Subject: Capo for banjo and mandolin

Hello,

We supply fittings to instrument shops, and banjo and mandolin players keep asking us for a capo: the small clamp that holds all the strings down behind one fret. Guitar capos are too long and heavy for them. We expect to sell 30,000 a year.

The necks are 27 to 34 mm wide and 19 to 24 mm deep from fingerboard to back. The frets stand 1 mm high, and the outer strings run 3 mm in from the edges. Players go up to the mandolin's seventh fret, where the frets are only 14 mm apart. No bare metal may touch the lacquer.

Light strings need about 45 N and heavy sets up to 80 N. Too little and they buzz, too much and they go sharp, so the player must be able to set the force finely, and it must stay set. Finger and thumb of one hand should do everything. Once loosened it should open by itself, without rattling. A heavy-handed player must not bend it: it should take 100 N at the middle of the neck. Reckon on 20,000 clampings in sweaty hands.

It should weigh no more than 20 g, or the player feels it on the end of the neck. Seen from the side it should stay within 50 x 45 mm, even fully open, to keep clear of the fretting hand.

It has to leave our works for 3 euros or less. We make small metal hardware. Our tool room can look after tools with one side-action at most, and assembly is by hand at a bench, with no fitting or adjusting.

Regards,
Product manager, instrument fittings

## Design

**What the neck and the fingers ask for**

The far string of a 34 mm neck lies 31 mm from the near edge. With frets and strings, the deepest neck fills about 25 mm between the pads. I rate the capo at 90 N, a little over the heaviest set, and check its strength at 100 N. Finger and thumb give about 0.1 N m on a small knob.

**How to make 80 N and set it finely**

| Option | At the brief's limits | Verdict |
|---|---|---|
| Spring clip with squeeze handles | 80 N at 22 mm from the pivot needs about 88 N on 20 mm handles, and the force cannot be set | Loses |
| Over-centre lever | Still needs an adjuster for 5 mm of neck depth | Loses on pieces and cost |
| Screw straight onto the back of the neck | Arm 4, pad 3.5, neck 25, pad 2, leg 4 and knob 7 make 45.5 mm, before 5 mm of travel | Too tall |
| Screw pushing a hinged jaw | Fits, and the jaw's pad moves only about 1 mm a turn, which helps to set the force finely | Chosen |

The screw passes 10.7 mm from the pivot and pushes on a rounded anvil in the jaw. Its working lever is 10.1 to 11.1 mm from nearly shut to fully open. At 80 N the thrust is 80 × 22 / 10.1 = 174 N. At a friction of 0.14, greased thread and tip take about 0.4 N mm per newton, so the knob needs 0.07 N m.

An M3 × 0.5 thread has a lead angle of 3.4°, against a friction angle of 6.6° even at a friction of 0.10, so it holds its setting.

**Keeping the knob inside 45 mm**

An upright screw would make the open capo about 46 mm tall. I slant it 48° to the arm, so that the knob tucks under the bend. The knob is also hollow and passes over the frame's threaded boss. A solid knob of the same length would sit 3.6 mm further out and bring the height to about 46.5 mm. As designed, the fully open capo is about 47 × 44 mm.

**A C that is stiff but light**

| Frame option | Result |
|---|---|
| Bent steel strip, 10 mm wide | Needs about 2.3 mm at 250 MPa; 78 mm of it weighs 14 g, which takes the capo to about 25 g |
| Glass-filled nylon | A tenth of aluminium's stiffness, so the arm lifts ten times as far off the far string |
| Milled aluminium | At about a euro a minute, two minutes each on frame and jaw cost 4 euros |
| Die-cast aluminium | Light and stiff, and the volume spreads the dies' cost; chosen |

The arm is 10 mm wide, which fits between frets 14 mm apart, and tapers from 4.0 to 2.2 mm. The spine is about 6 mm deep above the pivot. Inside the bend, where the section is 4.2 mm, 100 N gives a moment of about 1,870 N mm and a nominal 70 MPa. Curvature and rounded edges raise that to an estimated 97 MPa, against a yield of 160. The 6 mm inside radius keeps the peak down.

**One leaf for two jobs**

The screw's flat tip meets the anvil along a line about 2 mm long. On bare cast aluminium, 90 N at the neck would give a contact pressure of about 800 MPa, which would dent it. Hard steel has to lie between them.

The same strip, 8.5 × 0.2 mm, also opens the jaw. It hooks round a second pin, lies over the anvil, and presses its free end on the spine. A coil spring beside the pivot would need a wider jaw, because frame and cheeks are only 0.2 mm apart on each side there. The leaf keeps the jaw against the screw's tip, which should stop it rattling.

**Pieces, materials and processes**

| Piece | Material | Process | What it asks of the shape |
|---|---|---|---|
| Frame | A380, black paint | Die-cast, drilled, tapped | 2° of draft each way; rib and boss on the parting, so no side-action |
| Jaw | A380, black paint | Die-cast, drilled in line | One side-action, for a pocket that widens toward its mouth |
| Pins, 2 | Stainless 420 | Cold-headed, knurled, hardened | Pointed ends; both alike |
| Screw | 23MnB4, zinc plated | Cold-headed, rolled, hardened | Small head, thread short of it |
| Knob | 6061-T6, anodised | Turned from bar | Stepped bore from one end |
| Pads | EPDM, about 60 Shore A | Compression-moulded | Shallow grooves, rounded edges |
| Spring | Stainless 301 | Cut from strip, formed | Inside radii of at least four thicknesses |

The castings are painted because their alloy anodises unevenly. No finished part is bought in, only materials such as casting alloy, bar, wire, strip, rubber, paint, adhesive and grease.

**Building it without adjustment**

1. Bond the string pad to the frame and the neck pad to the jaw. Ribs on the castings locate them.
2. Lay the spring slack in the jaw's pocket and press the second pin through its hook.
3. Push the jaw over the frame's tail, which bends the spring, and press in the pivot pin.
4. Press the screw into the knob, grease thread and tip, and screw it in.

**Check against the brief**

| Target | Verdict |
|---|---|
| Far string, 31 mm | Met: almost 32 mm of flat pad on the deepest neck, about 33 on others |
| Necks 19 to 24 mm deep | Met: mid-pad gap 17.4 shut and 26 open; mouth 29 open |
| Frets 14 mm apart | Met: arm 10 mm, pad 9.4 mm |
| No bare metal on lacquer | Met on a seated neck, by pads 1.6 and 3.5 mm thick; staining by the rubber, and paint wear on the tips as it slips on, to be tested |
| 45 to 80 N, set finely | Force met by calculation: 0.07 N m at 80 N, against about 0.1 from the fingers. Fineness not shown: newtons per turn to be worked out from the stiffness of pads and frame |
| Stays set | Met by calculation for the thread, which locks itself; force lost as the pads relax to be measured |
| 100 N without bending | Estimate 97 MPa against 160, or about 107 on the widest neck, whose middle lies 2 mm further out; to be tested |
| One hand | To be tested |
| Opens by itself, without rattling | To be tested: an estimated 2.7 N mm fully open, against about 1 N mm from the jaw's weight |
| 20,000 clampings, sweat | To be tested |
| 20 g | Met: 18 g, of which about 13 g is castings |
| 50 × 45 mm | Met: about 47 × 44 open |
| 3 euros | Not costed, so not shown: pieces, dies and bench time to be summed before tooling; served by castings, a thread tapped straight into the frame, two like pins and the double-duty leaf |
| One side-action; no adjusting | Side-action met: one on the jaw, none on the frame. No step adjusts anything, but the spring's hook is tight (below) |

**What I accept, and what stays open**

- There is no torque limiter. The bend should begin to yield at about 165 N (150 N on the widest neck), or 0.14 N m at the knob, which a determined hand can reach. This is open: it needs a limiter or a deeper bend, unless the buyer, still to be asked, settles for 100 N.
- Full travel takes about nine turns, slower than a lever.
- Backed out past fully open, the screw leaves the leaf and finally comes out.
- On a banjo neck 37 mm wide, high up, the pad is slightly short.
- The spring's hook has only about 0.2 mm to the pocket's roof, barely more than the tolerances together. The roof needs more relief there before the die is cut.

design.py (build123d, millimetres) builds the pieces and their assembly, and ends with product, the parts list, where each made piece names the folder of its shop programs. Its other words: bodies: what moves as one, the first standing still; joins: how the copies of a body hold; joints: a tree, each at 0 in the pose drawn; flexible: thin and springy; stops: copies that meet at the end of a range; followers: pushed along until they touch; springs: their two ends; order: each copy with the way it comes from, and how far; show: about six seconds of the product at work; stands: false if it is held, hung or bolted down; comes_out: pulls right out; bends: pressed aside as the other moves; yearly: how many are made in a year; spec: the ratings, loads, sizes and flows of such a product.

FILE: design.py
"""Screw capo for banjo and mandolin. Frame, jaw, pads and spring are drawn in side view about the pivot, with z across."""
from functools import cache
from math import asin, atan2, cos, degrees, radians, sin, sqrt

from build123d import *


DRAFT = 2  # on both die castings, each way from the middle plane

# The screw's axis: its slant, its distance from the pivot, and places along it
SLANT, SCREW_ARM, KNOB_AT = 48, 10.7, -6.6
BOSS_END, BOSS_ROOT = -9.7, -3.5
THREAD, PITCH = 3, 0.5  # ISO metric M3, greased; its lead angle of 3.4 degrees locks it
RELIEF_D, RELIEF_DEPTH = 3.1, 0.8  # in the boss, for the run-out of the screw's thread
SWING, SHUT_SWING = 22, -3  # the jaw fully open and fully shut

# Frame
CROWN, ARM_SLOPE, ARM_SHOULDER = Vector(5.9, 20.1), 1.5, (36.5, 18.3)
ARM_TIP, ARM_UNDER = 39.7, 16.1
BEND_R, BACK_R, THROAT_R, THROAT_TOP, SPINE_LEAN = 11, 24.8, 6, 6.1, 14
BACK_EDGE, THROAT_EDGE, BOSS_D, BOSS_BLEND = 1.1, 0.4, 5.1, 0.5
FRAME_W = 10  # carries the clamp force round the bend
HUB_D, HUB_W = 4.2, 10.4  # thrust faces round the pivot, with 0.25 of play where the drafted cheeks are closest
TAIL_RUN, NOSE, TAIL_R = 3.5, 4, 5  # the tail's straight back, its reach beyond the screw, and its inside corner
RIB_W, RIB_H, RIB_END, RIB_BEND, RIB_R, RIB_ARC = 7, 0.7, 36, 5.1, 5, 72  # keys the string pad

# Jaw: its hollow seat, then the corners of its outline from tip to heel
SEAT_CENTRE, SEAT_R = Vector(21.4, 11.5), 19
HEEL_ANGLE, TIP_RISE, TIP_RUN = 190, 7, 9.8
CHIN, BELLY, CORNER, CHEEK = (33, -8.4), (19.1, -11.5), (5.2, -12.4), (-0.2, -5.5)
EAR, WAIST, HEEL = (-3.4, 0.7), (0, 3.4), (0.3, 7)
CHIN_R, CORNER_R, EAR_R, WAIST_R, JAW_EDGE, SEAT_EDGE = 1.2, 3.4, 2.2, 3.4, 0.9, 0.4
POCKET_END = 17
JAW_W, POCKET_W, POCKET_R, POCKET_END_R = 15, 10.8, 0.8, 1.2
ANVIL, ANVIL_R = Vector(10.6, -3.3), 3  # the rounded ridge of the pocket's roof that takes the screw's thrust
ROOF_ANGLE, ROOF_RUN, ROOF_R, ROOF_ARC = 124, 6.2, 20.2, 30  # the roof from there to the heel
ROOF_RELIEF = 2.5  # degrees by which the roof falls back from the spring's short leg, to leave room for its hook
KEY_W, KEY_H, KEY_ANGLE, KEY_RUN = 11, 0.35, 197, 8  # a rib on the seat that keys the neck pad

# Pins: the shank slips through the far cheek and the frame, and the knurl holds in the near cheek
PIVOT, ANCHOR = Vector(0, 0), Vector(14.3, -8.7)
PIN_HOLE, PIN_END_D, RECESS_D, RECESS_TAPER = 2, 1.1, 2.5, 45
PIN_D, PIN_L, PIN_CHAMFER, PIN_KNURL, KNURL_LEAD_IN, RECESS_DEPTH = 1.95, 14.6, 0.3, 1.9, 0.2, 0.5
GRIP = 0.1  # a straight knurl's crests are this much larger than its hole; it is drawn plain

# Pads, of about 60 Shore A; primed, and bonded with cyanoacrylate to unpainted seats
STRING_PAD_T, STRING_PAD_END, STRING_PAD_ARC = 3.5, 38.9, 58
NECK_PAD_T, NECK_PAD_ANGLE, PAD_EDGE = 1.6, 192, 0.4
STRING_PAD_W, NECK_PAD_W = 9.4, 14.4
GROOVE_PLAY, GROOVE_END_PLAY, KEY_PLAY = 0.1, 0.5, 0.05  # round the ribs, filled with glue

# Knob and screw; the screw's head stands proud in the knob's hollow and is the closing stop
KNOB_D, KNOB_L, CHAMFER = 9.5, 7.3, 0.2
KNURL_TEETH, KNURL_LEAD, KNURL_DEPTH = 36, 52, 0.3
KNURL_CREST = 0.05  # the diamonds end this far short of a point
HOLLOW_D, HOLLOW_DEPTH, SEAT_DEPTH, HEAD_D, HEAD_L = 5.8, 3.9, 6.3, 4, 2.7
TIP_D, TIP_CHAMFER = 2.3, 0.35  # a flat point, which bears on the spring along a line

# Return spring: a leaf of hard strip, which is also the wear plate between the screw and the anvil
LEAF_T, LEAF_W, LONG_ANGLE = 0.2, 8.5, 125.5
HOOK_ANGLE, SHOE_R, SHOE_ANGLE, LIP = 180, 1, 35, 0.6
PRELOAD = 11  # degrees by which the spine holds the long leg bent


def polar(length, angle):
    return Vector(length, 0).rotate(Axis.Z, angle)


def on_screw(along, beside=0):
    """A point along the screw's axis, or beside it away from the pivot."""
    return polar(along, SLANT) + polar(SCREW_ARM + beside, SLANT - 90)


def tip_at(swing):
    """How far along its axis the screw's tip gets before it meets the spring on the anvil."""
    return ANVIL.dot(polar(1, SLANT + swing)) - ANVIL_R - LEAF_T


SCREW_PLANE = Plane(on_screw(0), x_dir=polar(1, SLANT - 90), z_dir=polar(1, SLANT))
HEAD_AT = KNOB_AT - SEAT_DEPTH + HEAD_L
SCREW_L = tip_at(0) - HEAD_AT
HEAD_R, BLANK_R = (HEAD_D + GRIP) / 2, (THREAD - 0.65 * PITCH) / 2

# The spring's short leg touches the anvil and the second pin, and the shoe on its long leg touches the spine
SPINE_TOP = Vector(THROAT_TOP, ARM_UNDER - THROAT_R) - polar(THROAT_R, SPINE_LEAN)
SPAN, RADII = ANCHOR - ANVIL, ANVIL_R + LEAF_T + PIN_HOLE / 2
SHORT_LEG = sqrt(SPAN.length**2 - RADII**2)
SHORT_ANGLE = degrees(atan2(SPAN.Y, SPAN.X) + asin(RADII / SPAN.length))
VEE_ANGLE = SHORT_ANGLE + 180 - LONG_ANGLE
LEG_ROOT = ANVIL + polar(ANVIL_R - SHOE_R, LONG_ANGLE + 90)
LONG_LEG = ((LEG_ROOT - SPINE_TOP).dot(polar(1, SPINE_LEAN)) - SHOE_R - LEAF_T) / -cos(radians(LONG_ANGLE - SPINE_LEAN))
SHOE = LEG_ROOT + polar(LONG_LEG, LONG_ANGLE)


def seat_line(start, lift=0, run=TIP_RUN):
    """The jaw's hollow seat from an angle near the heel to the tip, or a line that far above it."""
    with BuildLine(mode=Mode.PRIVATE) as line:
        arc = CenterArc(SEAT_CENTRE, SEAT_R - lift, start, 270 + TIP_RISE - start)
        PolarLine(arc @ 1, run, TIP_RISE)
    return line.wire()


def band(face, back):
    """The strip between two lines along the seat."""
    with BuildSketch(mode=Mode.PRIVATE) as strip:
        with BuildLine():
            add([face, back])
            Line(face @ 0, back @ 0)
            Line(face @ 1, back @ 1)
        make_face()
    return strip.sketch


def key_outline(play=0):
    """The rib on the jaw's seat; with play, the neck pad's groove."""
    return band(*(seat_line(KEY_ANGLE - degrees(play / SEAT_R), lift, KEY_RUN + play) for lift in (KEY_H + play, -2 * KEY_H)))


def rib_outline(play=0, end_play=0):
    """The rib under the arm, which runs out into the bend; with play, the string pad's groove."""
    with BuildSketch(mode=Mode.PRIVATE) as rib:
        with BuildLine():
            y, end = ARM_UNDER - RIB_H - play, RIB_END + end_play
            foot = Line((end, y), (RIB_BEND, y))
            run_out = JernArc(foot @ 1, foot % 1, RIB_R - play, RIB_ARC)
            Polyline(run_out @ 1, (0, (run_out @ 1).Y), (0, ARM_UNDER + RIB_H), (end, ARM_UNDER + RIB_H), foot @ 0)
        make_face()
    return rib.sketch


def following(shapes, *lines):
    """Those edges or faces that, in side view, run along these lines of an outline."""
    middles = [s @ 0.5 if isinstance(s, Edge) else s.position_at(0.5, 0.5) for s in shapes]
    return [s for s, p in zip(shapes, middles) if any(line.distance_to((p.X, p.Y)) < 0.4 for line in lines)]


def flank(part):
    return part.faces().sort_by(Axis.Z)[-1]


def walls(part):
    return part.faces() - part.faces().filter_by(Plane.XY)


@cache
def frame_casting():
    with BuildPart() as frame:
        with BuildSketch() as outline:
            with BuildLine():
                bend = JernArc(CROWN, polar(-1, -ARM_SLOPE), BEND_R, 90 + ARM_SLOPE)
                back = JernArc(bend @ 1, bend % 1, BACK_R, SLANT)
                tail = PolarLine(back @ 1, TAIL_RUN, direction=back % 1)
                nose = TangentArc(tail @ 1, on_screw(tip_at(SWING), NOSE), tangent=tail % 1)
                top = TangentArc(CROWN, ARM_SHOULDER, tangent=polar(1, -ARM_SLOPE))
                tip = TangentArc(top @ 1, (ARM_TIP, ARM_UNDER), tangent=top % 1)
                under = Line(tip @ 1, (THROAT_TOP, ARM_UNDER))
                throat = JernArc(under @ 1, under % 1, THROAT_R, 90 + SPINE_LEAN)
                spine = IntersectingLine(throat @ 1, throat % 1, Edge.make_line(nose @ 1, on_screw(tip_at(SWING), -SCREW_ARM)))
                stop = Line(spine @ 1, nose @ 1)  # the open jaw's anvil lies on this
            make_face()
            fillet(outline.vertices().sort_by_distance(spine @ 1)[0], TAIL_R)
        extrude(amount=FRAME_W / 2, dir=(0, 0, 1))
        draft(walls(frame), Plane.XY, DRAFT)
        fillet(following(flank(frame).edges(), tip, top, bend, back, tail, nose), BACK_EDGE)
        fillet(following(flank(frame).edges(), under, throat, spine, stop), THROAT_EDGE)
        extrude(rib_outline(), RIB_W / 2, dir=(0, 0, 1), taper=DRAFT)
        with BuildSketch():
            Circle(HUB_D / 2)
        extrude(amount=HUB_W / 2, taper=DRAFT)
        mirror(about=Plane.XY)
        with BuildSketch(SCREW_PLANE.offset(BOSS_END)):
            Circle(BOSS_D / 2)
        extrude(amount=BOSS_ROOT - BOSS_END)
        fillet(frame.edges(Select.NEW), BOSS_BLEND)
    return frame.part


def make_frame():
    with BuildPart() as frame:
        add(frame_casting())
        Hole(PIN_HOLE / 2)
        with Locations(SCREW_PLANE.offset(BOSS_END).reverse()):
            CounterBoreHole(THREAD / 2, RELIEF_D / 2, RELIEF_DEPTH, -BOSS_END)
    return frame.part


@cache
def jaw_pocket():
    # The room between the cheeks widens toward the knob, and its roof is closed from end to end
    outside, low_angle = -25, SHORT_ANGLE + ROOF_RELIEF
    with BuildPart() as pocket:
        with BuildSketch() as outline:
            with BuildLine():
                anvil = CenterArc(ANVIL, ANVIL_R, ROOF_ANGLE + 90, low_angle + 180 - ROOF_ANGLE)
                low = PolarLine(anvil @ 1, POCKET_END - (anvil @ 1).X, low_angle, length_mode=LengthMode.HORIZONTAL)
                high = PolarLine(anvil @ 0, ROOF_RUN, ROOF_ANGLE)
                heel = JernArc(high @ 1, high % 1, ROOF_R, -ROOF_ARC)
                Polyline(heel @ 1, (outside, (heel @ 1).Y), (outside, outside), (POCKET_END, outside), low @ 1)
            make_face()
            fillet(outline.vertices().sort_by_distance(low @ 1)[0], POCKET_END_R)
        extrude(amount=POCKET_W / 2, both=True)
        draft(pocket.faces().filter_by(Plane.XY), SCREW_PLANE, DRAFT)
        fillet(following(pocket.edges() - pocket.edges().filter_by(Axis.Z), low, anvil, high, heel), POCKET_R)
    return pocket.part


@cache
def jaw_casting():
    seat = seat_line(HEEL_ANGLE)
    with BuildPart() as jaw:
        with BuildSketch() as outline:
            with BuildLine():
                add(seat)
                Line(seat @ 1, CHIN)
                ThreePointArc(CHIN, BELLY, CORNER)
                ThreePointArc(CORNER, CHEEK, EAR)
                Polyline(EAR, WAIST, HEEL, seat @ 0)
            make_face()
            for corner, radius in ((CHIN, CHIN_R), (CORNER, CORNER_R), (EAR, EAR_R), (WAIST, WAIST_R)):
                fillet(outline.vertices().sort_by_distance(corner)[0], radius)
        extrude(amount=JAW_W / 2, dir=(0, 0, 1))
        draft(walls(jaw), Plane.XY, DRAFT)
        rim = flank(jaw).edges()
        fillet(rim - ShapeList(following(rim, seat)), JAW_EDGE)
        fillet(following(jaw.edges() - jaw.edges().group_by(Axis.Z)[0], seat), SEAT_EDGE)
        with BuildSketch(Plane.XY.offset(JAW_W / 2)), Locations(PIVOT, ANCHOR):
            Circle(RECESS_D / 2)
        extrude(amount=-RECESS_DEPTH, taper=RECESS_TAPER, mode=Mode.SUBTRACT)
        extrude(key_outline(), KEY_W / 2, dir=(0, 0, 1), taper=DRAFT)
        mirror(about=Plane.XY)
        add(jaw_pocket(), mode=Mode.SUBTRACT)
    return jaw.part


def make_jaw():
    with BuildPart() as jaw:
        add(jaw_casting())
        with Locations(PIVOT, ANCHOR):
            Hole(PIN_HOLE / 2)
    return jaw.part


def make_string_pad():
    face_y = ARM_UNDER - STRING_PAD_T
    with BuildPart() as pad:
        with BuildSketch():
            with BuildLine():
                under = Line((STRING_PAD_END, ARM_UNDER), (THROAT_TOP, ARM_UNDER))
                throat = JernArc(under @ 1, under % 1, THROAT_R, STRING_PAD_ARC)
                Polyline(throat @ 1, ((throat @ 1).X, face_y), (STRING_PAD_END, face_y), under @ 0)
            make_face()
        extrude(amount=STRING_PAD_W / 2, dir=(0, 0, 1))
        draft([f for f in following(walls(pad), under, throat) if f.normal_at().Y > 0.1], Plane.XY, -DRAFT)  # the back follows the frame's draft
        fillet(flank(pad).edges() + pad.edges().filter_by(Axis.Z).group_by(Axis.Y)[0], PAD_EDGE)
        extrude(rib_outline(GROOVE_PLAY, GROOVE_END_PLAY), RIB_W / 2 + GROOVE_PLAY, dir=(0, 0, 1), mode=Mode.SUBTRACT)
        mirror(about=Plane.XY)
    return pad.part


def make_neck_pad():
    face, back = seat_line(NECK_PAD_ANGLE, NECK_PAD_T), seat_line(NECK_PAD_ANGLE)
    with BuildPart() as pad:
        extrude(band(face, back), NECK_PAD_W / 2, dir=(0, 0, 1))
        draft(following(walls(pad), back), Plane.XY, -DRAFT)  # the back follows the jaw's draft
        fillet(following(pad.edges() - pad.edges().group_by(Axis.Z)[0], face), PAD_EDGE)
        extrude(key_outline(KEY_PLAY), KEY_W / 2 + KEY_PLAY, dir=(0, 0, 1), taper=DRAFT, mode=Mode.SUBTRACT)
        mirror(about=Plane.XY)
    return pad.part


def pin_profile():
    # Half the pin's section: between its chamfered ends lie the shank, a lead-in and a straight knurl
    end, shank, knurl, flat = PIN_L / 2, PIN_D / 2, (PIN_HOLE + GRIP) / 2, PIN_END_D / 2
    return [(0, -end), (flat, -end), (shank, PIN_CHAMFER - end), (shank, end - PIN_KNURL - KNURL_LEAD_IN),
            (knurl, end - PIN_KNURL), (knurl, end - PIN_CHAMFER), (flat, end), (0, end)]


def make_pin():
    with BuildPart() as pin:
        with BuildSketch(Plane.XZ):
            Polygon(*pin_profile(), align=None)
        revolve(axis=Axis.Z)
    return pin.part


def make_screw():
    # A head with a straight knurl, the thread and a flat point
    with BuildPart() as screw:
        with BuildSketch(Plane.XZ):
            Polygon((0, -HEAD_L), (HEAD_R - CHAMFER, -HEAD_L), (HEAD_R, CHAMFER - HEAD_L), (HEAD_R, 0), (BLANK_R, 0), (BLANK_R, PITCH),
                    (THREAD / 2, PITCH), (THREAD / 2, SCREW_L - TIP_CHAMFER), (TIP_D / 2, SCREW_L), (0, SCREW_L), align=None)
        revolve(axis=Axis.Z)
    return screw.part


def make_knob():
    with BuildPart() as knob:
        with BuildSketch(mode=Mode.PRIVATE) as star:
            radii = (KNOB_D / 2 - KNURL_DEPTH, KNOB_D / 2 + KNURL_CREST)
            Polygon([polar(radii[k % 2], 180 * k / KNURL_TEETH) for k in range(2 * KNURL_TEETH)], align=None)
        Cylinder(KNOB_D / 2, KNOB_L, align=(Align.CENTER, Align.CENTER, Align.MAX))
        chamfer(knob.edges().filter_by(GeomType.CIRCLE), CHAMFER)
        CounterBoreHole(HEAD_D / 2, HOLLOW_D / 2, HOLLOW_DEPTH, SEAT_DEPTH)  # the hollow passes over the boss
        chamfer(knob.edges().filter_by(GeomType.CIRCLE).group_by(SortBy.RADIUS)[0].sort_by(Axis.Z)[-1], CHAMFER)  # leads the screw's head in
        for hand in (1, -1):  # diamond knurl: right-hand and left-hand vee grooves
            twist = hand * 360 * KNOB_L / KNURL_LEAD
            add(Solid.extrude_linear_with_rotation(star.face(), (0, 0, 0), (0, 0, -KNOB_L), twist), mode=Mode.INTERSECT)
    return knob.part


def make_spring():
    # It hooks round the second pin and lies over the anvil; its shoe presses on the spine above the pivot and opens the jaw
    with BuildPart() as spring:
        with BuildLine() as path:
            hook = CenterArc(ANCHOR, (PIN_HOLE + LEAF_T) / 2, SHORT_ANGLE + 90 - HOOK_ANGLE, HOOK_ANGLE)
            lip = Line(hook @ 0 - (hook % 0) * LIP, hook @ 0)
            short = PolarLine(hook @ 1, SHORT_LEG, direction=hook % 1)
            vee = JernArc(short @ 1, short % 1, ANVIL_R + LEAF_T / 2, -VEE_ANGLE)
            long = PolarLine(vee @ 1, LONG_LEG, direction=vee % 1)
            shoe = JernArc(long @ 1, long % 1, SHOE_R + LEAF_T / 2, -SHOE_ANGLE)
            PolarLine(shoe @ 1, LIP, direction=shoe % 1)
        with BuildSketch(Plane(lip @ 0, x_dir=(0, 0, 1), z_dir=lip % 0)):
            Rectangle(LEAF_W, LEAF_T)
        sweep(path=path.wire())
    return spring.part


# The side view stands upright, with the knob lowest
SIDE = Plane.XZ.shift_origin((0, 0, -on_screw(KNOB_AT - KNOB_L, KNOB_D / 2).Y))
SCREW_WAY = Vector(cos(radians(SLANT)), 0, sin(radians(SLANT)))
KNOB_OPEN = 360 * (tip_at(SWING) - tip_at(0)) / PITCH
KNOB_OFF = 360 * (BOSS_END - tip_at(0)) / PITCH
KNOB_SHUT = 360 * (BOSS_END - HEAD_AT) / PITCH
CLAMP_FORCE, NECK_MIDDLE = 90, 22  # rated newtons on the neck, from about 0.08 N m at the knob, and where they act
placed = SIDE.from_local_coords

if __name__ == "__main__":
    side, pin = SIDE.location, make_pin()
    assembly = Compound(children=[
        side * make_frame(),  # Frame-1
        side * make_jaw(),  # Jaw-1
        side * make_string_pad(),  # String pad-1
        side * make_neck_pad(),  # Neck pad-1
        *[side * Pos(spot) * pin for spot in (PIVOT, ANCHOR)],  # Pin
        side * make_spring(),  # Spring-1
        side * SCREW_PLANE.offset(HEAD_AT).location * make_screw(),  # Screw-1
        side * SCREW_PLANE.offset(KNOB_AT).location * make_knob(),  # Knob-1
    ])

product = {
    "name": "Screw capo for banjo and mandolin",
    "yearly": 30000,
    "pieces": {
        "Frame": {"folder": "frame", "material": "aluminium A380", "finish": "black paint",
                  "threads": [{"male": False, "d": THREAD, "pitch": PITCH, "from": on_screw(BOSS_END + RELIEF_DEPTH), "to": on_screw(tip_at(SWING))}]},
        "Jaw": {"folder": "jaw", "material": "aluminium A380", "finish": "black paint"},
        "String pad": {"folder": "string_pad", "material": "rubber EPDM", "finish": "#3c3d43 rubber"},
        "Neck pad": {"folder": "neck_pad", "material": "rubber EPDM", "finish": "#3c3d43 rubber"},
        "Pin": {"folder": "pin", "material": "stainless steel 420", "finish": "stainless steel"},
        "Spring": {"folder": "spring", "material": "stainless spring steel 301", "finish": "stainless steel", "flexible": True},
        "Screw": {"folder": "screw", "material": "bolt steel 23MnB4", "finish": "zinc steel",
                  "threads": [{"male": True, "d": THREAD, "pitch": PITCH, "from": [0, 0, PITCH], "to": [0, 0, SCREW_L]}]},
        "Knob": {"folder": "knob", "material": "aluminium 6061-T6", "finish": "black anodised"},
    },
    "bodies": {"frame": ["Frame-1", "String pad-1"], "jaw": ["Jaw-1", "Neck pad-1", "Spring-1", "Pin-1", "Pin-2"], "knob": ["Knob-1", "Screw-1"]},
    "joins": [["String pad-1", "Frame-1", "glue"], ["Neck pad-1", "Jaw-1", "glue"],
              ["Pin-1", "Jaw-1", "press"], ["Pin-2", "Jaw-1", "press"], ["Screw-1", "Knob-1", "press"]],
    "joints": [
        {"name": "knob", "type": "screw", "on": "frame", "moves": "knob", "at": placed(on_screw(0)), "axis": SCREW_WAY,
         "pitch": PITCH, "range": [KNOB_OFF, KNOB_SHUT], "comes_out": True},  # past KNOB_OPEN the jaw lies on its stop
        {"name": "jaw", "type": "hinge", "on": "frame", "moves": "jaw", "at": placed(PIVOT), "axis": [0, 1, 0], "range": [SHUT_SWING, SWING]},
    ],
    "followers": [{"joint": "jaw", "between": ["Spring-1", "Screw-1"], "toward": 1}],
    "stops": [{"joint": "knob", "at": KNOB_SHUT, "between": ["Screw-1", "Frame-1"]}, {"joint": "jaw", "at": SWING, "between": ["Spring-1", "Frame-1"]}],
    "springs": [{"copy": "Spring-1", "from": ["jaw", placed(ANCHOR)], "to": ["frame", placed(SHOE)]}],
    "bends": [["Spring-1", "Frame-1"]],
    "order": [
        {"put": ["Frame-1"]},
        {"put": ["String pad-1"], "from": [0, 0, -1], "travel": 5},
        {"group": "sprung jaw", "steps": [
            {"put": ["Jaw-1"]},
            {"put": ["Neck pad-1"], "from": SCREW_WAY, "travel": 10},
            {"put": ["Spring-1"], "from": -SCREW_WAY, "travel": 15},  # it lies slack on the roof while the pin goes through its hook
            {"put": ["Pin-2"], "from": [0, -1, 0], "travel": 18}]},
        {"put": ["@sprung jaw"], "path": [SCREW_WAY * 4, [40, 0, 0]]},  # the spine bends the spring as the jaw is pushed home
        {"put": ["Pin-1"], "from": [0, -1, 0], "travel": 18},
        {"group": "thumbscrew", "steps": [{"put": ["Knob-1"]}, {"put": ["Screw-1"], "from": SCREW_WAY, "travel": 10}]},
        {"put": ["@thumbscrew"], "from": -SCREW_WAY, "travel": 15},  # thread and tip are greased, and it is screwed in
    ],
    "show": [{"move": {"knob": KNOB_OPEN}, "seconds": 2.5}, {"move": {"knob": KNOB_SHUT}, "seconds": 3}, {"move": {"knob": 0}, "seconds": 0.5}],
    "stands": False,  # it is held in the hand, or clamped on a neck
    "spec": {
        "size": [45, None, 41],
        "grams": 18,
        "work": [{"drive": "knob", "by": "finger", "out": "jaw", "travel": SWING - SHUT_SWING, "newtons": CLAMP_FORCE * NECK_MIDDLE}],  # N mm about the pivot
        "loads": [{"on": "String pad-1", "newtons": CLAMP_FORCE, "way": [0, 0, 1], "at": placed((NECK_MIDDLE, ARM_UNDER - STRING_PAD_T))},
                  {"on": "Neck pad-1", "newtons": CLAMP_FORCE, "way": [0, 0, -1], "at": placed((NECK_MIDDLE, SEAT_CENTRE.Y - SEAT_R + NECK_PAD_T))}],
    },
}
